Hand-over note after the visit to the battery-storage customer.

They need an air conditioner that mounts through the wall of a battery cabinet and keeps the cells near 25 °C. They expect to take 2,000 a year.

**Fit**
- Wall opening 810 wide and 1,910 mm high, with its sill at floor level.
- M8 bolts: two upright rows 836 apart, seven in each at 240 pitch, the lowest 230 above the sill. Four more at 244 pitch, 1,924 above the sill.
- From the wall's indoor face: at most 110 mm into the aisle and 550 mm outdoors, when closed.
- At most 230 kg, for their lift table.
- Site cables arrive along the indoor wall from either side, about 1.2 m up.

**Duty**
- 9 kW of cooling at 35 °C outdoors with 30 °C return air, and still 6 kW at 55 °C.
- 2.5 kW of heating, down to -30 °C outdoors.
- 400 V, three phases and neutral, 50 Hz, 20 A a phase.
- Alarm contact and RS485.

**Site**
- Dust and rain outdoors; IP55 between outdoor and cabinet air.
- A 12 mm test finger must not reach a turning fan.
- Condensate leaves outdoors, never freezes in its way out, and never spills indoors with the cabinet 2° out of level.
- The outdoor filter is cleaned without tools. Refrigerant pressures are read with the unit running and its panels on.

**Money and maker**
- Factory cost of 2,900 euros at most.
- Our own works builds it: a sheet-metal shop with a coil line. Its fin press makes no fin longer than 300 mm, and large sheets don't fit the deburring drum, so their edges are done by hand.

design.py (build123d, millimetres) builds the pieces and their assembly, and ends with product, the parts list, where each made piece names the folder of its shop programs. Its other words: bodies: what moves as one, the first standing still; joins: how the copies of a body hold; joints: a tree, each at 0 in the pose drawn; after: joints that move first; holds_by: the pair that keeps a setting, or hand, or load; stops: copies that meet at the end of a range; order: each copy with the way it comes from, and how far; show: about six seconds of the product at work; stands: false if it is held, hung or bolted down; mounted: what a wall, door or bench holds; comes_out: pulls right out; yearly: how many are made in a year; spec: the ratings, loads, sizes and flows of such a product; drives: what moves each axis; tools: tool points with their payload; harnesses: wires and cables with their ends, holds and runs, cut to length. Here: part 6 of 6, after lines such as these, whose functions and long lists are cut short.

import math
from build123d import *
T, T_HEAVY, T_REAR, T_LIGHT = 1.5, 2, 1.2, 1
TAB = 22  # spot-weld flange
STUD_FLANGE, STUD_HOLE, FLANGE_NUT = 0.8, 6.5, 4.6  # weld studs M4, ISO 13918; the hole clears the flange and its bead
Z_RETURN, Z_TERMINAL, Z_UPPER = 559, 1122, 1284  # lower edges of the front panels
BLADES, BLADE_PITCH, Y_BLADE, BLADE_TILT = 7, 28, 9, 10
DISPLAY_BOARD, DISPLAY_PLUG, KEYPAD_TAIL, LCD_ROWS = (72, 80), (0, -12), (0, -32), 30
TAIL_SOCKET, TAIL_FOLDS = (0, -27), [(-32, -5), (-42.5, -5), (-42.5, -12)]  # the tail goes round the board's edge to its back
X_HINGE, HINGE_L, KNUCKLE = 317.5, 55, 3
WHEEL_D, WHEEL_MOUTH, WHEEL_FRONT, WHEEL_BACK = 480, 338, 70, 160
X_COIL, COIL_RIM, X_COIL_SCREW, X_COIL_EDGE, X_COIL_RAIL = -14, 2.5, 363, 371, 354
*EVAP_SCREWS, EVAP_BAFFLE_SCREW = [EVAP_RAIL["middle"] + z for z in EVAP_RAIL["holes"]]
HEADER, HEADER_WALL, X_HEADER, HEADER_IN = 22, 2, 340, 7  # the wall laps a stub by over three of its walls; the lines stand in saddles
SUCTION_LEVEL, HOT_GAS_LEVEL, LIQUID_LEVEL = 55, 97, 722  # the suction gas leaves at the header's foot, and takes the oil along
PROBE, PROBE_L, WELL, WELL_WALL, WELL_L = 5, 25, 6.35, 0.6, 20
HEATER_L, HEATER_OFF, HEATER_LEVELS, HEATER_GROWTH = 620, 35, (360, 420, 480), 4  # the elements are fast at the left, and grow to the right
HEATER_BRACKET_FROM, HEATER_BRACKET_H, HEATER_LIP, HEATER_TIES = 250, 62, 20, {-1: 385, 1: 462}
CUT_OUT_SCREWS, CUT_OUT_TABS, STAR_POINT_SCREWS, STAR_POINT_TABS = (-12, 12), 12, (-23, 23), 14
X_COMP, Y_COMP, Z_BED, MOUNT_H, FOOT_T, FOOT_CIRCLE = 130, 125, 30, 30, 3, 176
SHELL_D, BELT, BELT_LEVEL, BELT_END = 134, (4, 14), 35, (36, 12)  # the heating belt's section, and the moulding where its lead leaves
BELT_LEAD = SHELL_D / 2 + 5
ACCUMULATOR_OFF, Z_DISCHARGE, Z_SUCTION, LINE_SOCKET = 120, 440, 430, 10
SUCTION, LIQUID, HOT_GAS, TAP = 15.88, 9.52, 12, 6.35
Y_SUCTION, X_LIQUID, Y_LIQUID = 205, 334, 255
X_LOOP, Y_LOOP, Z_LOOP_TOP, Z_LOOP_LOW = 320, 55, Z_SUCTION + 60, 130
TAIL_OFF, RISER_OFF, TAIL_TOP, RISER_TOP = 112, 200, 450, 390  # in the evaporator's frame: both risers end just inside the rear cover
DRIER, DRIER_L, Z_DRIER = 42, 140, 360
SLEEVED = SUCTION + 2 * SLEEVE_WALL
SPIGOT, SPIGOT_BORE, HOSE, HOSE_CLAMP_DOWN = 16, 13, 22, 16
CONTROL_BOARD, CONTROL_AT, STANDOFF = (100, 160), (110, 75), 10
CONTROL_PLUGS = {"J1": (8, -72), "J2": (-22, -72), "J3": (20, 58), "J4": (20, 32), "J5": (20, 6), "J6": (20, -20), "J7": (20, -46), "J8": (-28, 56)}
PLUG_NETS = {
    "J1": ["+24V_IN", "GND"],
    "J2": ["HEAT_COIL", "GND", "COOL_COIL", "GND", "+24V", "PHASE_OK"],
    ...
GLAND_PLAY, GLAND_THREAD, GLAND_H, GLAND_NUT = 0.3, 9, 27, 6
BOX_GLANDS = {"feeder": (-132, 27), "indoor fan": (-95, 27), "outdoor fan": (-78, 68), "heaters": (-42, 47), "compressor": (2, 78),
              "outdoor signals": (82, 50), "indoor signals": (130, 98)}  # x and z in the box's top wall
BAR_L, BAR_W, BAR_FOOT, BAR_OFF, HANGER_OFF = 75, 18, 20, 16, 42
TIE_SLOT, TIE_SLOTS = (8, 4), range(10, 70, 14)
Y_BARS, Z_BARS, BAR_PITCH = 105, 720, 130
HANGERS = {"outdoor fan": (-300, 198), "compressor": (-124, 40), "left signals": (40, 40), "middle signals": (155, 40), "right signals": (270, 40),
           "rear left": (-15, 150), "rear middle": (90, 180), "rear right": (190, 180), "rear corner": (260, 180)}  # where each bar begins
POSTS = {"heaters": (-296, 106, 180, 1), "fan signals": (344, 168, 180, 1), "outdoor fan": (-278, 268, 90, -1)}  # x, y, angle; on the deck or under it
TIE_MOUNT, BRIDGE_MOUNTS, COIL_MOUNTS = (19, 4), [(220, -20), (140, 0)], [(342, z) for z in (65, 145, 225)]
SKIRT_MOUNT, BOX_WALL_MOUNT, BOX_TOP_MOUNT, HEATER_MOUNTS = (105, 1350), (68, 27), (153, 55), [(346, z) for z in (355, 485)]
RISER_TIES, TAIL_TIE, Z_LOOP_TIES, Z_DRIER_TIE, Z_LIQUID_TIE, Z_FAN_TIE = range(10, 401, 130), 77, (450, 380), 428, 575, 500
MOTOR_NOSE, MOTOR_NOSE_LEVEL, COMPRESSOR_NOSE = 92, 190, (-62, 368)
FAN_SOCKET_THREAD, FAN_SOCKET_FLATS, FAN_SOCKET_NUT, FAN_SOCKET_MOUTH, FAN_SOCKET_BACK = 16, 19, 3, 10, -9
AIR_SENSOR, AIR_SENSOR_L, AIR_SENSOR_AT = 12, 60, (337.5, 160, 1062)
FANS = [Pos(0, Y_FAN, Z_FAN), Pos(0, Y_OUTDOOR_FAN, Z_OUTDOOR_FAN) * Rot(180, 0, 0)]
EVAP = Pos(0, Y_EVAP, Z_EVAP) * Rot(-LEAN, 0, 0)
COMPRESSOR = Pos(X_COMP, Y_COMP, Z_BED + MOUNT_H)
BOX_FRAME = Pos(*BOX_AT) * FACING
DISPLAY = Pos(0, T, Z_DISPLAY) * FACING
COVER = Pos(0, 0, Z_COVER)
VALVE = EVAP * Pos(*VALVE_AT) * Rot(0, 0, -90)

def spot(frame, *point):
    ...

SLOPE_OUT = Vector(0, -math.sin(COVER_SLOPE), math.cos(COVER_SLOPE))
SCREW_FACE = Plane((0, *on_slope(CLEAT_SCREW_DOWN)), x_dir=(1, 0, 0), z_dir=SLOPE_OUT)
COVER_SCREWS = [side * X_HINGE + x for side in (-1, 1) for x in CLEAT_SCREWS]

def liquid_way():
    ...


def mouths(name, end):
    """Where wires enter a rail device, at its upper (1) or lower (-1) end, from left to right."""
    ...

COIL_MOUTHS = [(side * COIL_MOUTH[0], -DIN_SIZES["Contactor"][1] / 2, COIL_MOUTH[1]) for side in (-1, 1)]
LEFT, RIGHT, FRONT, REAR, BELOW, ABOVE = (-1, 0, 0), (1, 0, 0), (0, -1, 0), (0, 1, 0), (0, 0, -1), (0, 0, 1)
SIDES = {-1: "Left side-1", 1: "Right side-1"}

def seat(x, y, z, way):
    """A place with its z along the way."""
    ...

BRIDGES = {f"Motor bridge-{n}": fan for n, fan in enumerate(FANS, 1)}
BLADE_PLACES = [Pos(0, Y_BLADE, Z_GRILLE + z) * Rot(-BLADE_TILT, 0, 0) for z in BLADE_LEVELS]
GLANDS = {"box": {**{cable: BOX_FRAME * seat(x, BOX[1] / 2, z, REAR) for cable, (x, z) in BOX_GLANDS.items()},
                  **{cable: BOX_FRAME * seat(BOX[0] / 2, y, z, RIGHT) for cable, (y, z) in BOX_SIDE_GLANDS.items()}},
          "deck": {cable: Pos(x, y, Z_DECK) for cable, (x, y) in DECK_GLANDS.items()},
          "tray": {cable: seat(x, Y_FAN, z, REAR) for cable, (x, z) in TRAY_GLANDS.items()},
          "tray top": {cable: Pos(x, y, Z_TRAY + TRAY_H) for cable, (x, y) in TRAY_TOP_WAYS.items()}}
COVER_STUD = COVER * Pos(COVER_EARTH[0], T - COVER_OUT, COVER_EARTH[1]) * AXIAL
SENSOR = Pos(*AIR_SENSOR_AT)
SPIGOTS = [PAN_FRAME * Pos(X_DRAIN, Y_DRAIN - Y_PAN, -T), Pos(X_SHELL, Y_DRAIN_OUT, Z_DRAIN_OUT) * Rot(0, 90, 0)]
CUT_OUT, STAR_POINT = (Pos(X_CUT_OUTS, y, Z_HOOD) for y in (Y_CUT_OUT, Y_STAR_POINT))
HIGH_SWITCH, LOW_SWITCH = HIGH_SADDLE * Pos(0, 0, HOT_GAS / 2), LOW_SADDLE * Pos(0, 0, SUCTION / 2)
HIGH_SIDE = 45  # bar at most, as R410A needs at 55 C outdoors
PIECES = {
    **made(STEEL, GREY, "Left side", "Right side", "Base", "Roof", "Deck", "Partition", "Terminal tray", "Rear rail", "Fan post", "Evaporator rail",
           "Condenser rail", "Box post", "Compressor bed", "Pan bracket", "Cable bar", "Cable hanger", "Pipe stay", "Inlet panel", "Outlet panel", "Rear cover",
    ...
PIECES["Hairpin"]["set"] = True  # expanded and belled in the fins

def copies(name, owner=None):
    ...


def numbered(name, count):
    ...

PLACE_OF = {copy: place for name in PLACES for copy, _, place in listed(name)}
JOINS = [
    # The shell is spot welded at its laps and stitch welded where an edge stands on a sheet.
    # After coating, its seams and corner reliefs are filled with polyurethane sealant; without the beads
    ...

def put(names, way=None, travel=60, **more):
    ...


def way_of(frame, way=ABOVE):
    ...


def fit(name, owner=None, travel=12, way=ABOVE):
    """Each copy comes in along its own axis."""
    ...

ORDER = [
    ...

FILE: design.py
    *fit("Entry grommet"), put(numbered("Cover screw", 4), tuple(SLOPE_OUT), 12),
    # Wall flange
    put("Side flange-1", LEFT), put("Side flange-2", RIGHT), put("Top flange-1", ABOVE), *fit("Screw M5", "flanges"),
    put(numbered("Long side gasket", 2), REAR, 20), put(numbered("Short side gasket", 2), REAR, 20), put("Top gasket-1", REAR, 20),
    *fit("Sealing washer"), *fit("Blanking bolt", travel=TAB),
]


# ======== Motion

FAN_NAMES, FAN_RPM, FAN_TORQUE = ("indoor fan", "outdoor fan"), (1050, 1350), 5.3
BLADE_NAMES = [f"blade {n}" for n in range(1, BLADES + 1)]
BLADE_RANGES = [(-27, 67), *[(-64, 67)] * (BLADES - 2), (-64, 47)]  # a tail meets its neighbour, or the neck
SCREW_NAMES = [f"cover screw {n}" for n in range(1, len(COVER_SCREWS) + 1)]
UNSCREWED, COVER_OPEN = dict.fromkeys(SCREW_NAMES, 4320), 131.5


# ======== Wiring
# Supply: 400 V 3N 50 Hz, 14 A, from the site through an entry grommet to the terminals and the C20 main breaker; feeder 5 x 4 mm2 to the box.
#   Compressor, 400 V 5 A: C16 breaker, contactor, 4 x 2.5 mm2. Phase monitor and both pressure switches lie in the coil's circuit.
#   Heaters, 3 x 230 V 4.3 A in star: C10 breaker, contactor, 4 x 1.5 mm2 silicone. A self-resetting cut-out lies in the coil's circuit;
#     if the contactor sticks, a hand-reset one opens the star point.
#   Fans, 230 V 1.6 and 2.7 A, and the rail supply: two-pole C10 breaker on L1 and N, terminals, 3 x 1.5 mm2 to each fan.
#   Crankcase heater, 230 V 0.2 A, self-regulating and always on: the same breaker, terminals, 2 x 1.5 mm2 silicone.
# Control: 24 V 0.9 A from the rail supply to J1 of the control board. J2: contactor coils and phase monitor. Indoor loom: J3 display,
#   J4 the site's alarm, stop and RS485 terminals, J5 return air, suction and boiling probes and cut-out, J6 expansion valve (12 V),
#   J7 indoor fan's speed and tacho. Outdoor loom: J8 outdoor fan's speed and tacho, pressure switches and liquid probe.
#   Each fan parts from its supply and its loom at two M12 connectors of unlike coding on the motor bridge.

COLOURS = {"L1": "brown", "L2": "black", "L3": "grey", "L": "brown", "N": "blue", "PE": "green-yellow"}
CORE_COLOURS = ("white", "brown", "green", "yellow", "grey", "pink", "blue", "red")  # DIN 47100
PHASES, SINGLE_PHASE = ("L1", "L2", "L3"), ("L", "N")
COMPRESSOR_AMPS, HEATER_AMPS, FAN_AMPS, CONTROL_AMPS, COIL_AMPS = 5, 4.3, (1.6, 2.7), 0.2, 0.25
BELT_AMPS = 0.2
SMALL_LOADS = sum(FAN_AMPS) + CONTROL_AMPS + BELT_AMPS
SUPPLY_AMPS = {**dict.fromkeys(PHASES, COMPRESSOR_AMPS + HEATER_AMPS), "L1": COMPRESSOR_AMPS + HEATER_AMPS + SMALL_LOADS, "N": SMALL_LOADS}
FEEDER_D, COMPRESSOR_D, HEATER_D, FAN_D, BELT_D, SIGNAL_D, PROBE_D = 12.6, 9.6, 9, 8.2, 8.4, 4.6, 3.6  # cables, across
CORES_D, JACKET_END = 11, 8  # the feeder's bare cores; its jacket ends so far inside the tray's gland
BOX_DONE, BRIDGES_DONE = "Lid seal-1", [copies("Tie mount", bridge)[-1] for bridge in BRIDGES]
BELT_TERMINALS = copies("Load terminal", "DIN rail-2")
FAN_TERMINALS = [copies("Load terminal", "Short DIN rail-1")[k:k + 2] for k in (0, 2)]


def xyz(frame, *point):
    return [round(v, 2) + 0.0 for v in spot(frame, *point)]


def in_box(*point):
    return xyz(BOX_FRAME, *point)


def end_on(copy, by, frame, point, out, **more):
    return {"on": copy, "by": by, "at": xyz(frame, *point), "out": way_of(frame, out), **more}


def ferrules(end, poles, *devices, entries=None):
    """Wires in the upper (1) or lower (-1) terminals of rail devices that stand side by side; a pole named None stays free."""
    found = [(copy, xyz(PLACE_OF[copy], *mouth)) for copy in devices for mouth in entries or mouths(copy.rpartition("-")[0], end)]
    pins = {pole: at for pole, (_, at) in zip(poles, found) if pole}
    copy = found[len(found) // 2][0]
    return {"on": copy, "by": "ferrule", "at": [round(sum(axis) / len(pins), 2) for axis in zip(*pins.values())], "out": way_of(PLACE_OF[copy], (0, end, 0)),
            "row": RIGHT, "pins": pins}


def plug(ref, **more):
    return {"board": "Control board-1", "ref": ref, **more}


def earth_lug(n, out):
    stud = PLACE_OF[f"Earth stud-{n}"]
    return end_on(f"Earth stud-{n}", "ring M6", stud, (0, 0, T), out, row=way_of(stud))


def motor_lead(n, side):
    return end_on(f"Fan motor stator-{n}", "lead", FANS[n - 1], (side * MOTOR_NOSE, MOTOR_NOSE_LEVEL, 0), (side, 0, 0))


def fan_plug(connector, kind="M12 4"):
    return end_on(connector, kind, PLACE_OF[connector], (0, 0, FAN_SOCKET_MOUTH), ABOVE, fitted_in_place=True)


def potted_in(connector):
    return end_on(connector, "mould", PLACE_OF[connector], (0, 0, FAN_SOCKET_BACK), BELOW)


def heater_tab(n, side, **more):
    return end_on(f"Heater-{n}", "flag", EVAP, (X_COIL + side * (HEATER_L / 2 + 33), -HEATER_OFF, HEATER_LEVELS[n - 1]), FRONT, **more)


def gland(sheet, cable):
    place = GLANDS[sheet][cable]
    return {"by": next(copy for copy, its in PLACE_OF.items() if its is place), "at": xyz(place, 0, 0, (GLAND_H - GLAND_THREAD) / 2), "along": way_of(place)}


def on_bridge(copy, stand_off, bridge, d, along):
    """A tie on the first, second, ... bridge of a slotted bar."""
    return {"tie": copy, "at": xyz(PLACE_OF[copy], 0, TIE_SLOTS[bridge] - TIE_SLOTS.step / 2, stand_off + d / 2 + 0.2), "along": along}


def on_bar(side, k, bridge, d):
    return on_bridge(copies("Cable bar", SIDES[side])[k], BAR_OFF, bridge, d, ABOVE)


def on_hanger(name, bridge, d):
    copy = f"Cable hanger-{list(HANGERS).index(name) + 1}"
    return on_bridge(copy, HANGER_OFF, bridge, d, way_of(PLACE_OF[copy], LEFT))


def on_post(name, bridge, d):
    copy = f"Cable post-{list(POSTS).index(name) + 1}"
    return on_bridge(copy, T, bridge, d, way_of(PLACE_OF[copy], LEFT))


def on_mount(sheet, k, d, along, **more):
    copy = copies("Tie mount", sheet)[k]
    return {"tie": copy, "at": xyz(PLACE_OF[copy], 0, 0, TIE_MOUNT[1] + d / 2 + 0.2), "along": along, **more}


def motor_ties(n, side, d):
    """A motor's own lead is tied to its bridge before the wheel goes on."""
    bridge, first = f"Motor bridge-{n}", len(BRIDGE_MOUNTS) * (side > 0)
    return {name: on_mount(bridge, k, d, RIGHT, after=BRIDGES_DONE[n - 1]) for k, name in enumerate(("outer", "inner"), first)}


def on_heater_lip(side, d):
    x = X_COIL + side * (HEATER_L / 2 + HEATER_LIP - TIE_SLOT[1])
    return {"tie": f"{'Right' if side > 0 else 'Left'} heater bracket-1", "at": xyz(EVAP, x, -HEATER_BRACKET_H - d / 2 - 0.2, HEATER_TIES[side]), "along": way_of(EVAP)}


def beside_pipe(copy, axis_at, pipe, d, way):
    """A tie round an upright line and the cable that lies on the given side of it."""
    return {"tie": copy, "at": xyz(seat(*axis_at, way), 0, 0, (pipe + d) / 2 + 0.2), "along": ABOVE}


def on_riser(level, d):
    """A tie round the leaning part of the lagged suction riser."""
    return {"tie": "Suction sleeve-1", "at": xyz(EVAP, X_HEADER, RISER_OFF - (SLEEVED + d) / 2 - 0.2, level), "along": way_of(EVAP)}


def breakout(at, along):
    return {"at": at, "along": along}


def harness(name, after, ends, holds, runs, wires=(), cables=()):
    return {"name": name, "after": after, "ends": ends, "holds": holds, "runs": runs, "wires": list(wires), "cables": list(cables)}


def dressed(*via):
    return {"via": list(via), "dressed": True}


def mains_wires(circuit, a, b, size, amps):
    return [[f"{circuit} {pole}", f"{a}.{pole}", f"{b}.{pole}", f"{size} mm2 {COLOURS[pole]}", round(load, 1)] for pole, load in amps.items()]


def mains_cable(kind, d, circuit, a, b, amps, earthed=True):
    cores = [[f"{circuit} {pole}", pole, pole, COLOURS[pole], round(load, 1)] for pole, load in amps.items()]
    earth = [["PE", "PE", "PE", COLOURS["PE"], 0]] if earthed else []
    return {"kind": kind, "d": d, "from": a, "to": b, "cores": cores + earth}


def signal_cable(kind, d, ref, to, first=1, count=None, amps=0.05):
    """So many of a board plug's pins, from the first one named."""
    nets = PLUG_NETS[ref][first - 1:][:count]
    return {"kind": kind, "d": d, "from": ref, "to": to, "cores": [[net, str(first + k), str(k + 1), CORE_COLOURS[k], amps] for k, net in enumerate(nets)]}


def control_pair(ref, first, to, poles, amps):
    return [[PLUG_NETS[ref][pin - 1], f"{ref}.{pin}", f"{to}.{pole}", f"AWG22 {colour}", amps] for pin, pole, colour in zip((first, first + 1), poles, ("red", "white"))]


def contactor_link(circuit, n, amps):
    ends = {"breaker": ferrules(1, PHASES, f"{circuit} breaker-1"), "contactor": ferrules(-1, PHASES, f"Contactor-{n}")}
    return harness(f"{circuit} link", BOX_DONE, ends, {}, [["breaker", 85, "contactor"]],
                   mains_wires(f"{circuit} fused", "breaker", "contactor", 2.5, dict.fromkeys(PHASES, amps)))


def fan_cable(n, to):
    """From the S-coded connector to IEC 61076-2-111: line on 1, neutral on 3, earth on the leading PE contact."""
    cable = mains_cable("3x1.5 cable", FAN_D, "Fan", "fan", to, dict.fromkeys(SINGLE_PHASE, FAN_AMPS[n - 1]))
    return {**cable, "cores": [[net, pin, *rest] for pin, (net, _, *rest) in zip(("1", "3", "PE"), cable["cores"])]}


def fan_supply(n, holds, way):
    name = FAN_NAMES[n - 1]
    return harness(f"{name.capitalize()} supply", BOX_IN,
                   {"terminals": ferrules(1, ("PE", *SINGLE_PHASE), f"Load earth terminal-{n}", *FAN_TERMINALS[n - 1]),
                    "fan": fan_plug(f"Fan mains connector-{n}", "M12 power 3")},
                   {"box": gland("box", name), **holds}, [way], cables=[fan_cable(n, "terminals")])


def fan_leads(n):
    """The motor's own two cables, each potted into its connector."""
    cores = [[net, str(k + 1), str(k + 1), CORE_COLOURS[k], 0.05] for k, net in enumerate(PLUG_NETS[("J7", "J8")[n - 1]][:3])]
    control = {"kind": "3x0.25 cable", "d": SIGNAL_D, "from": "fan", "to": "motor", "cores": cores}
    leads = (("lead", "Fan mains connector", -1, 96, fan_cable(n, "motor")), ("control", "Fan socket", 1, 90, control))
    return [harness(f"{FAN_NAMES[n - 1].capitalize()} {name}", BRIDGES_DONE[n - 1], {"fan": potted_in(f"{connector}-{n}"), "motor": motor_lead(n, side)},
                    motor_ties(n, side, cable["d"]), [["fan", length, *TO_THE_MOTOR]], cables=[cable]) for name, connector, side, length, cable in leads]


BOX_IN = copies("Screw M5", "box")[-1]
BY_THE_BOX = "Electrical box-1"
UP_THE_COIL = way_of(EVAP)
BAR_RUN = BAR_PITCH + 2
UP_THE_BARS = ["bar 0", BAR_RUN, "bar 1", BAR_RUN, "bar 2", BAR_RUN, "bar 3"]
TO_THE_MOTOR = ["outer", 86, "inner", 49, "motor"]
UP_THE_PLATE = ["coil 0", 82, "coil 1", 82, "coil 2"]
COMPRESSOR_LINK = contactor_link("Compressor", 2, COMPRESSOR_AMPS)
COMPRESSOR_LINK["ends"]["monitor"] = ferrules(1, PHASES, "Phase monitor-1")
COMPRESSOR_LINK["runs"].append(["breaker", 75, in_box(66, -22, 33), "monitor"])
COMPRESSOR_LINK["wires"] += mains_wires("Compressor fused", "breaker", "monitor", 2.5, dict.fromkeys(PHASES, 0.1))

HARNESSES = [
    # Under the cable cover
    harness("Site links", "Earth nut-2",
            {"terminals": ferrules(1, SUPPLY_AMPS, *copies("Power terminal", "DIN rail-1")), "breaker": ferrules(1, SUPPLY_AMPS, "Main breaker-1")}, {},
            [["terminals", 105, [-10, 28, 1280], "breaker"]], mains_wires("Site", "terminals", "breaker", 4, SUPPLY_AMPS)),
    harness("Shell earth", "Earth nut-2", {"terminal": ferrules(1, ["PE"], "Earth terminal-1"), "stud": earth_lug(2, RIGHT)}, {},
            [["terminal", 115, [-115, 36, 1258], "stud"]], [["PE", "terminal.PE", "stud.1", "4 mm2 green-yellow"]]),
    harness("Cover earth", "@cable cover",
            {"tray": earth_lug(3, RIGHT), "cover": end_on(*copies("Weld stud", "Cable cover-1"), "ring M4", COVER_STUD, (0, 0, STUD_FLANGE), LEFT, row=REAR)}, {},
            [["tray", 200, [175, 0, 1215], "cover"]], [["PE", "tray.1", "cover.1", "2.5 mm2 green-yellow flex"]]),
    # In the box
    harness("Box earth", BOX_DONE, {"terminal": ferrules(-1, ["PE"], "Earth terminal-4"), "stud": earth_lug(1, (0.8, 0.6, 0))}, {},
            [["terminal", 45, "stud"]], [["PE", "terminal.PE", "stud.1", "4 mm2 green-yellow"]]),
    harness("Earth link", BOX_DONE, {"supply": ferrules(1, ["PE"], "Earth terminal-3"), "loads": ferrules(-1, ["PE"], "Load earth terminal-1")}, {},
            [["supply", 110, "loads"]], [["PE", "supply.PE", "loads.PE", "4 mm2 green-yellow"]]),
    harness("Breaker feed", BOX_DONE,
            {"terminals": ferrules(-1, SUPPLY_AMPS, *copies("Power terminal", "DIN rail-2")), "fans": ferrules(-1, ("L1", "N"), "Fan breaker-1"),
             "heaters": ferrules(-1, PHASES, "Heater breaker-1"), "compressor": ferrules(-1, PHASES, "Compressor breaker-1")},
            {"fork": breakout(in_box(-72, -172, 30), RIGHT)},
            [["terminals", 56, "fork"], ["fork", 36, "fans"], ["fork", 80, "heaters"], ["heaters", 95, in_box(16, -172, 33), "compressor"]],
            [*mains_wires("Main", "terminals", "fans", 4, dict.fromkeys(("L1", "N"), SMALL_LOADS)),
             *mains_wires("Main", "terminals", "heaters", 4, dict.fromkeys(PHASES, COMPRESSOR_AMPS + HEATER_AMPS)),
             *mains_wires("Main", "heaters", "compressor", 4, dict.fromkeys(PHASES, COMPRESSOR_AMPS))]),
    contactor_link("Heater", 1, HEATER_AMPS),
    COMPRESSOR_LINK,
    harness("Fan links", BOX_DONE,
            {"breaker": ferrules(1, SINGLE_PHASE, "Fan breaker-1"), "outdoor": ferrules(-1, SINGLE_PHASE, *FAN_TERMINALS[1]),
             "indoor": ferrules(-1, SINGLE_PHASE, *FAN_TERMINALS[0]), "belt": ferrules(1, SINGLE_PHASE, *BELT_TERMINALS)},
            {"left": on_mount(BY_THE_BOX, 0, 6, RIGHT), "right": on_mount(BY_THE_BOX, 1, 6, RIGHT)},
            [["breaker", 95, "outdoor"], ["outdoor", 47, in_box(-92, 18, 26), "indoor"], ["breaker", 57, "left", 95, "right", 54, "belt"]],
            [*mains_wires("Fan", "breaker", "outdoor", 1.5, dict.fromkeys(SINGLE_PHASE, sum(FAN_AMPS))),
             *mains_wires("Fan", "outdoor", "indoor", 1.5, dict.fromkeys(SINGLE_PHASE, FAN_AMPS[0])),
             *mains_wires("Fan", "breaker", "belt", 1.5, dict.fromkeys(SINGLE_PHASE, CONTROL_AMPS + BELT_AMPS))]),
    harness("Control supply", BOX_DONE, {"J1": plug("J1"), "supply": ferrules(1, (None, None, "plus", "minus"), "Power supply-1")}, {},
            [["J1", 65, in_box(119, -12, 42), "supply"]], control_pair("J1", 1, "supply", ("plus", "minus"), 0.9)),
    harness("Coils", BOX_DONE,
            {"J2": plug("J2"), "heaters": ferrules(-1, ("A1", "A2"), "Contactor-1", entries=COIL_MOUTHS),
             "compressor": ferrules(-1, ("A1", "A2"), "Contactor-2", entries=COIL_MOUTHS), "monitor": ferrules(-1, ("11", None, "14"), "Phase monitor-1")},
            {"row": on_mount(BY_THE_BOX, 2, 5, LEFT), "side": on_mount(BY_THE_BOX, 3, 4, BELOW), "foot": on_mount(BY_THE_BOX, 4, 4, LEFT)},
            [["J2", 85, in_box(68, -5, 38), "row"], ["row", 41, "compressor"], ["row", 95, in_box(-25, -3, 12), "heaters"],
             ["J2", 145, in_box(120, -8, 62), "side", 135, in_box(148, -95, 18), "foot", 70, in_box(88, -163, 14), "monitor"]],
            [*control_pair("J2", 1, "heaters", ("A1", "A2"), COIL_AMPS), *control_pair("J2", 3, "compressor", ("A1", "A2"), COIL_AMPS),
             *control_pair("J2", 5, "monitor", ("11", "14"), COIL_AMPS)]),
    # Mains cables
    harness("Feeder", BOX_IN,
            {"breaker": ferrules(-1, ("PE", *SUPPLY_AMPS), "Earth terminal-1", "Main breaker-1"),
             "strip": {"by": "strip", "at": xyz(GLANDS["tray"]["feeder"], 0, 0, -GLAND_THREAD - JACKET_END), "along": FRONT},  # only the limp cores turn behind the panel
             "terminals": ferrules(1, ("PE", *SUPPLY_AMPS), "Earth terminal-4", *copies("Power terminal", "DIN rail-2"))},
            {"mount": on_mount("Terminal tray-1", 0, CORES_D, RIGHT), "tray": gland("tray", "feeder"), **{f"bar {k}": on_bar(-1, k, 3, FEEDER_D) for k in range(4)},
             "tray bar": on_bridge(*copies("Cable bar", "Terminal tray-1"), BAR_OFF, 1, CORES_D, LEFT), "deck": gland("deck", "feeder"),
             "box": gland("box", "feeder"), "wall": on_mount(BY_THE_BOX, -2, FEEDER_D, ABOVE)},
            [["breaker", 125, "mount", 115, "tray bar", 69, "strip"],
             ["strip", 26, "tray", 146, *UP_THE_BARS[::-1], 143, "deck", 123, "box", 144, "wall", 148, "terminals"]],
            [["PE", "breaker.PE", "strip.PE", "4 mm2 green-yellow"], *mains_wires("Main", "breaker", "strip", 4, SUPPLY_AMPS)],
            [mains_cable("5x4 cable", FEEDER_D, "Main", "strip", "terminals", SUPPLY_AMPS)]),
    harness("Compressor supply", BOX_IN,
            {"contactor": ferrules(1, ("PE", *PHASES), "Load earth terminal-4", "Contactor-2"),
             "motor": end_on("Compressor-1", "lead", COMPRESSOR, (COMPRESSOR_NOSE[0], 0, COMPRESSOR_NOSE[1]), LEFT)},
            {"box": gland("box", "compressor"), "hanger": on_hanger("compressor", 4, COMPRESSOR_D), "top": on_mount(BY_THE_BOX, -1, COMPRESSOR_D, RIGHT)},
            [["contactor", 119, "box", 98, "hanger", 120, "top", 130, "motor"]],
            cables=[mains_cable("4x2.5 cable", COMPRESSOR_D, "Compressor", "contactor", "motor", dict.fromkeys(PHASES, COMPRESSOR_AMPS))]),
    harness("Crankcase supply", BOX_IN,
            {"terminals": ferrules(-1, SINGLE_PHASE, *BELT_TERMINALS), "supply": ferrules(-1, SINGLE_PHASE, "Power supply-1"),  # mains below, 24 V above
             "belt": end_on("Crankcase heater-1", "lead", COMPRESSOR, (-BELT_END[0] / 2, -BELT_LEAD, BELT_LEVEL), LEFT)},
            {"box": gland("box", "crankcase")}, [["terminals", 135, "box", 132, "belt"], ["terminals", 90, in_box(98, -172, 28), "supply"]],
            mains_wires("Fan", "terminals", "supply", 1.5, dict.fromkeys(SINGLE_PHASE, CONTROL_AMPS)),
            [mains_cable("2x1.5 silicone cable", BELT_D, "Fan", "terminals", "belt", dict.fromkeys(SINGLE_PHASE, BELT_AMPS), earthed=False)]),
    harness("Heater supply", BOX_IN,
            {"contactor": ferrules(1, ("PE", *PHASES), "Load earth terminal-3", "Contactor-1"),
             "strip": {"by": "strip", "at": xyz(EVAP, -COIL_MOUNTS[-1][0], -TIE_MOUNT[1] - HEATER_D / 2, 265), "along": UP_THE_COIL},
             "earth": end_on("Left heater bracket-1", "ring M4", EVAP, (-X_COIL_SCREW, -T, EVAP_SCREWS[2]), BELOW, row=way_of(EVAP, FRONT)),
             **{pole: heater_tab(n, -1) for n, pole in enumerate(PHASES, 1)}},
            {"box": gland("box", "heaters"), "deck": gland("deck", "heaters"), **{f"bar {k}": on_bar(-1, k, 1, HEATER_D) for k in range(4)},
             "tray": gland("tray", "heaters"), "top": gland("tray top", "heaters"), "post": on_post("heaters", 2, HEATER_D),
             **{f"coil {k}": on_mount("Evaporator left plate-1", k, HEATER_D, UP_THE_COIL) for k in range(len(COIL_MOUNTS))}, "lip": on_heater_lip(-1, 6)},
            [["contactor", 111, "box", 123, "deck", 110, "post", 113, *UP_THE_BARS, 125, "tray", 130, "top", 150, [-347, 26, 1378], *UP_THE_PLATE, 40, "strip"],
             ["strip", 38, "earth"], ["strip", 135, xyz(EVAP, -356, -62, 335), "L1"],
             ["strip", 148, xyz(EVAP, -356, -55, 320), "lip"], ["lip", 55, "L2"], ["lip", 115, "L3"]],
            [["PE", "strip.PE", "earth.1", "1.5 mm2 green-yellow silicone"],
             *[[f"Heater {pole}", f"strip.{pole}", f"{pole}.1", f"1.5 mm2 {COLOURS[pole]} silicone", HEATER_AMPS] for pole in PHASES]],
            [mains_cable("4x1.5 silicone cable", HEATER_D, "Heater", "contactor", "strip", dict.fromkeys(PHASES, HEATER_AMPS))]),
    harness("Heater star", copies("Tapping screw")[-1],
            {"star": end_on("Star point cutout-1", "flag", STAR_POINT, (0, 0, 20), RIGHT, row=REAR, pitch=STAR_POINT_TABS),
             **{pole: heater_tab(n, 1) for n, pole in enumerate(PHASES, 1)}}, {"lip": on_heater_lip(1, 6)},
            [["star", 150, [312, 204, 1852], "lip"], ["lip", 128, xyz(EVAP, 326, -74, 400), "L1"], ["lip", 74, xyz(EVAP, 326, -74, 430), "L2"],
             ["star", 148, [316, 218, 1842], "L3"]],
            [[f"Star {pole}", f"{pole}.1", f"star.{n}", "1.5 mm2 white silicone", HEATER_AMPS] for n, pole in enumerate(PHASES, 1)]),
    fan_supply(1, {"deck": gland("deck", "indoor fan")}, ["terminals", 120, "box", 125, "deck", 150, "fan"]),

    fan_supply(2, {"hanger": on_hanger("outdoor fan", 2, FAN_D), "post": on_post("outdoor fan", 1, FAN_D),
                   "wall": on_bridge(*copies("Cable hanger", "Left side-1"), HANGER_OFF, 3, FAN_D, ABOVE)},
               ["terminals", 130, "box", 137, "hanger", 73, "post", 145, "wall", 150, "fan"]),
    *fan_leads(1),
    *fan_leads(2),
    # Looms; their plug housings go on after the glands are passed
    harness("Indoor loom", BOX_IN,
            {**{f"J{n}": plug(f"J{n}", fitted_in_place=True) for n in range(3, 8)}, "fan": fan_plug("Fan socket-1"),
             "air": end_on("Return air sensor-1", "lead", SENSOR, (0, 0, -AIR_SENSOR_L / 2), BELOW),
             "site": ferrules(1, [str(n) for n in range(1, 9)], *copies("Signal terminal")),
             "display": {"board": "Display board-1", "ref": "J1", "fitted_in_place": True},
             "cut-out": end_on("Thermal cutout-1", "flag", CUT_OUT, (0, 0, 17), RIGHT, row=REAR, pitch=CUT_OUT_TABS),
             "valve": end_on("Expansion valve-1", "lead", VALVE, (-19, 0, 32), LEFT),
             **{name: end_on(f"Coil probe-{n}", "lead", PLACE_OF[f"Coil probe-{n}"], (0, 0, WELL_L - PROBE_L), BELOW) for n, name in ((1, "suction"), (2, "boiling"))}},
            {**{f"drop {n}": breakout(in_box(130, CONTROL_AT[1] + CONTROL_PLUGS[f"J{n}"][1] + 25, BOX_GLANDS["indoor signals"][1]), ABOVE) for n in range(3, 7)},
             "box": gland("box", "indoor signals"), **{name: on_hanger(f"{name} signals", 1, 16) for name in ("left", "middle", "right")},
             "deck": gland("deck", "indoor signals"), **{f"bar {k}": on_bar(1, k, *tie) for k, tie in enumerate(((1, 16), (1, 15), (1, 15), (1, 14), (3, 8)))},
             **{f"riser {k}": on_riser(level, SIGNAL_D + PROBE_D * (k == 0)) for k, level in enumerate(RISER_TIES)},
             "post": on_post("fan signals", 1, SIGNAL_D), "skirt": on_mount("Evaporator skirt-1", 0, SIGNAL_D, LEFT),
             "tray": gland("tray", "tray signals"), "mount": on_mount("Terminal tray-1", 1, 11, LEFT), "site mount": on_mount("Terminal tray-1", 2, 7, LEFT),
             "display way": gland("tray top", "display"), "cut-out way": gland("tray top", "cut-out"),
             **{f"coil {k}": on_mount("Evaporator right plate-1", k, SIGNAL_D, UP_THE_COIL) for k in range(len(COIL_MOUNTS))},
             **{f"bracket {k}": on_mount("Right heater bracket-1", k, SIGNAL_D, UP_THE_COIL) for k in range(len(HEATER_MOUNTS))},
             "tail": {"tie": "Suction sleeve-1", "at": xyz(EVAP, X_HEADER + (SLEEVED + PROBE_D) / 2 + 0.2, TAIL_TIE, SUCTION_LEVEL), "along": way_of(EVAP, FRONT)}},
            [["J7", 105, "drop 6", 26, "drop 5", 26, "drop 4", 26, "drop 3", 51, "box"],
             {"via": ["box", 130, "left", 117, "middle", 117, "right", 145, "deck", 130, *UP_THE_BARS, 140, "bar 4"], "cover": "ties"},
             ["J6", 95, "drop 6"], ["J5", 95, "drop 5"], ["J4", 92, "drop 4"], ["J3", 95, "drop 3"],
             ["deck", 128, [379, 160, 648], "post", 148, "fan"], ["bar 2", 85, "air"],
             ["bar 3", 140, "tray", 145, [288, 16, 1212], "mount", 92, "site mount", 102, "site"],
             ["mount", 110, "display way", 95, "skirt", 125, [30, 38, 1356], "display"],
             ["tray", 135, "cut-out way", 150, [341, 28, 1378], *UP_THE_PLATE, 132, "bracket 0", 132, "bracket 1", 148, [315, 285, 1853], "cut-out"],
             ["bar 4", 100, "riser 0", 132, "riser 1", 132, "riser 2", 132, "riser 3", 150, "valve"], ["bar 3", 115, "suction"], ["riser 0", 135, "tail", 65, "boiling"]],
            cables=[signal_cable("4x0.14 twisted-pair cable", SIGNAL_D, "J3", "display"), signal_cable("8x0.25 twisted-pair cable", 6.5, "J4", "site", amps=0.5),
                    signal_cable("4x0.14 cable", SIGNAL_D, "J5", "air", 1, 4), signal_cable("2x0.14 cable", PROBE_D, "J5", "suction", 5, 2),
                    signal_cable("2x0.14 cable", PROBE_D, "J5", "boiling", 7, 2), signal_cable("2x0.25 silicone cable", SIGNAL_D, "J5", "cut-out", 9, amps=COIL_AMPS),
                    signal_cable("5x0.25 cable", SIGNAL_D, "J6", "valve", amps=0.5), signal_cable("3x0.25 cable", SIGNAL_D, "J7", "fan")]),
    harness("Outdoor loom", BOX_IN,
            {"J8": plug("J8", fitted_in_place=True), "fan": fan_plug("Fan socket-2"),
             "high": end_on("High pressure switch-1", "lead", HIGH_SWITCH, (0, 0, 48), ABOVE),
             "low": end_on("Low pressure switch-1", "lead", LOW_SWITCH, (0, 0, 48), ABOVE),
             "liquid": end_on("Coil probe-3", "lead", PLACE_OF["Coil probe-3"], (0, 0, WELL_L - PROBE_L), BELOW)},
            {"box": gland("box", "outdoor signals"), **{name: on_hanger(f"rear {name}", 1, 10) for name in ("left", "middle", "right")},
             "corner": on_hanger("rear corner", 4, 8), "front": on_hanger("right signals", 4, PROBE_D),
             **{f"loop {k}": beside_pipe("Suction loop-1", (X_LOOP, Y_LOOP, z), SUCTION, PROBE_D, FRONT) for k, z in enumerate(Z_LOOP_TIES)},
             "drier": beside_pipe("Filter drier-1", (X_LIQUID, Y_LIQUID, Z_DRIER_TIE), DRIER, 7, LEFT),
             "pipe": beside_pipe("Liquid pipe-1", (*liquid_way()[1][:2], Z_LIQUID_TIE), LIQUID, PROBE_D, LEFT),
             "fan tie": beside_pipe("Liquid pipe-1", (*liquid_way()[1][:2], Z_FAN_TIE), LIQUID, SIGNAL_D, LEFT)},
            [["J8", 95, "box"], {"via": ["box", 140, "left", 114, "middle", 102, "right", 90, "corner"], "cover": "ties"},
             ["corner", 145, "drier", 145, "high"], ["corner", 150, "fan tie", 140, "fan"], ["corner", 150, [300, 300, 535], "pipe", 148, [323, 364, 640], "liquid"],
             ["right", 140, "front", 148, [312, 58, 518], "loop 0", 71, "loop 1", 138, [255, 42, 330], "low"]],
            cables=[signal_cable("3x0.25 cable", SIGNAL_D, "J8", "fan", 1, 3), signal_cable("2x0.25 cable", PROBE_D, "J8", "high", 4, 2, COIL_AMPS),
                    signal_cable("2x0.25 cable", PROBE_D, "J8", "low", 6, 2, COIL_AMPS), signal_cable("2x0.14 cable", PROBE_D, "J8", "liquid", 8)]),
    harness("Keypad tail", "@display board",
            {"keypad": end_on("Keypad-1", "lead", DISPLAY, (*KEYPAD_TAIL, 0), BELOW, row=RIGHT), "board": {"board": "Display board-1", "ref": "J2"}},
            {}, [dressed("keypad", 29, *[xyz(DISPLAY, 0, y, z) for y, z in TAIL_FOLDS], "board")],
            cables=[{"kind": "FFC 8-way 1.0 pitch", "from": "keypad", "to": "board", "amps": 0.01}]),
]

product = {
    "name": "Flange-mounted cabinet air conditioner",
    "yearly": 2000,
    "pieces": PIECES,
    "bodies": {
        "cabinet": [],
        **{name: [f"Fan motor rotor-{n}", f"Wheel disc-{n}", f"Wheel shroud-{n}", *copies("Wheel vane", f"wheel {n}"), *copies("Screw M5", f"wheel {n}"),
                  *copies("Lock washer M5", f"wheel {n}")] for n, name in enumerate(FAN_NAMES, 1)},
        **{name: [f"Blade-{n}", *copies("Blade pin", f"Blade-{n}")] for n, name in enumerate(BLADE_NAMES, 1)},
        "cable cover": ["Cable cover-1", *numbered("Hinge moving leaf", 2), *copies("Weld stud", "Cable cover-1"), *copies("Flange nut", "Cable cover-1")],
        **{name: [f"Cover screw-{n}"] for n, name in enumerate(SCREW_NAMES, 1)},
    },
    "joins": JOINS,
    "joints": [
        *[{"name": name, "type": "hinge", "on": "cabinet", "moves": name, "at": list(spot(fan, 0, WHEEL_BACK - 20, 0)), "axis": way_of(fan, FRONT)}
          for name, fan in zip(FAN_NAMES, FANS)],
        *[{"name": name, "type": "hinge", "on": "cabinet", "moves": name, "at": list(place.position), "axis": RIGHT, "range": swing,
           "holds_by": [f"Wave washer-{n}", f"Blade-{n}"]} for n, (name, place, swing) in enumerate(zip(BLADE_NAMES, BLADE_PLACES, BLADE_RANGES), 1)],
        {"name": "cable cover", "type": "hinge", "on": "cabinet", "moves": "cable cover", "at": [X_HINGE, -KNUCKLE, Z_TERMINAL], "axis": RIGHT,
         "range": [0, COVER_OPEN], "after": UNSCREWED, "holds_by": "hand"},
        *[{"name": name, "type": "screw", "on": "cabinet", "moves": name, "at": list(spot(COVER * SCREW_FACE.location, x, 0, 0)), "axis": list(SLOPE_OUT),
           "pitch": 0.7, "range": [0, UNSCREWED[name]], "comes_out": True} for name, x in zip(SCREW_NAMES, COVER_SCREWS)],
    ],
    "stops": [{"joint": "cable cover", "at": 0, "between": ["Cable cover-1", "Cover cleat-1"]},
              {"joint": "cable cover", "at": COVER_OPEN, "between": ["Cable cover-1", "Return panel-1"]}],
    "drives": [{"joint": name, "by": [f"Fan motor stator-{n}", f"Fan motor rotor-{n}"], "rated": FAN_TORQUE, "peak": 1.5 * FAN_TORQUE, "speed": 6 * rpm, "brake": False}
               for n, (name, rpm) in enumerate(zip(FAN_NAMES, FAN_RPM), 1)],
    "tools": [{"on": f"Wheel disc-{n}", "at": list(spot(fan, 0, WHEEL_BACK, 0)), "payload_kg": 0} for n, fan in enumerate(FANS, 1)],  # the wheels carry only air
    "order": ORDER,
    "harnesses": HARNESSES,
    "show": [
        {"move": {"indoor fan": 720, "outdoor fan": 900, **dict.fromkeys(BLADE_NAMES, 45)}, "seconds": 1.5, "steady": True},
        {"move": {"indoor fan": 1440, "outdoor fan": 1800, **dict.fromkeys(BLADE_NAMES, -25)}, "seconds": 1.5, "steady": True},
        {"move": {"indoor fan": 1800, "outdoor fan": 2160, **dict.fromkeys(BLADE_NAMES, 0)}, "seconds": 1},
        {"move": UNSCREWED, "seconds": 0.7},
        {"move": {"cable cover": 125}, "seconds": 1.5},
    ],
    "stands": False,
    "mounted": ["Side flange-1", "Side flange-2", "Top flange-1"],
    "spec": {
        "size": [860, 592, 1935],
        "grams": 180000,
        "volts": 400, "amps": 14, "hz": 50, "ka": 6, "watts": 7200, "watts_lost": 25, "cooling": "forced air",
        "ip": "IP55",  # between the outdoor and the indoor air, and for the electrical box; both airs have open grilles
        "hot": {**dict.fromkeys(numbered("Heater", len(HEATER_LEVELS)), 220), "Crankcase heater-1": 70},  # the fins, in the fan's air; the belt
        "mates": [["DIN rail-1", "DIN rail"], ["Main breaker-1", "DIN foot"], ["Earth stud-1", "stud M6"],
                  ["Electrical box-1", "gland hole M20", list(GLANDS["box"]["feeder"].position), ABOVE]],
        "loads": [{"in": f"{tube}-1", "bar": bar}
                  for tube, bar in (("Hot gas pipe", HIGH_SIDE), ("Gas header", HIGH_SIDE), ("Liquid header", HIGH_SIDE), ("Suction header", 33))],
        "flows": [{"of": "water", "bar": 0, "in": xyz(SPIGOTS[0], 0, 0, -2), "out": xyz(SPIGOTS[1], 0, 0, -2), "bore": SPIGOT_BORE - 1},
                  {"of": "refrigerant R410A", "bar": HIGH_SIDE, "in": [X_COMP, Y_COMP, Z_DISCHARGE], "out": [X_COMP + ACCUMULATOR_OFF, Y_COMP, Z_SUCTION]}],
        # The roof's eye bolts only set it on a lift table at the height of the sill; they come out, and it slides through the wall on its base
        "swap": {"pull": FRONT, "grip": "Base-1", "release": "wall bolts", "live": False, "tools": True},
    },
}
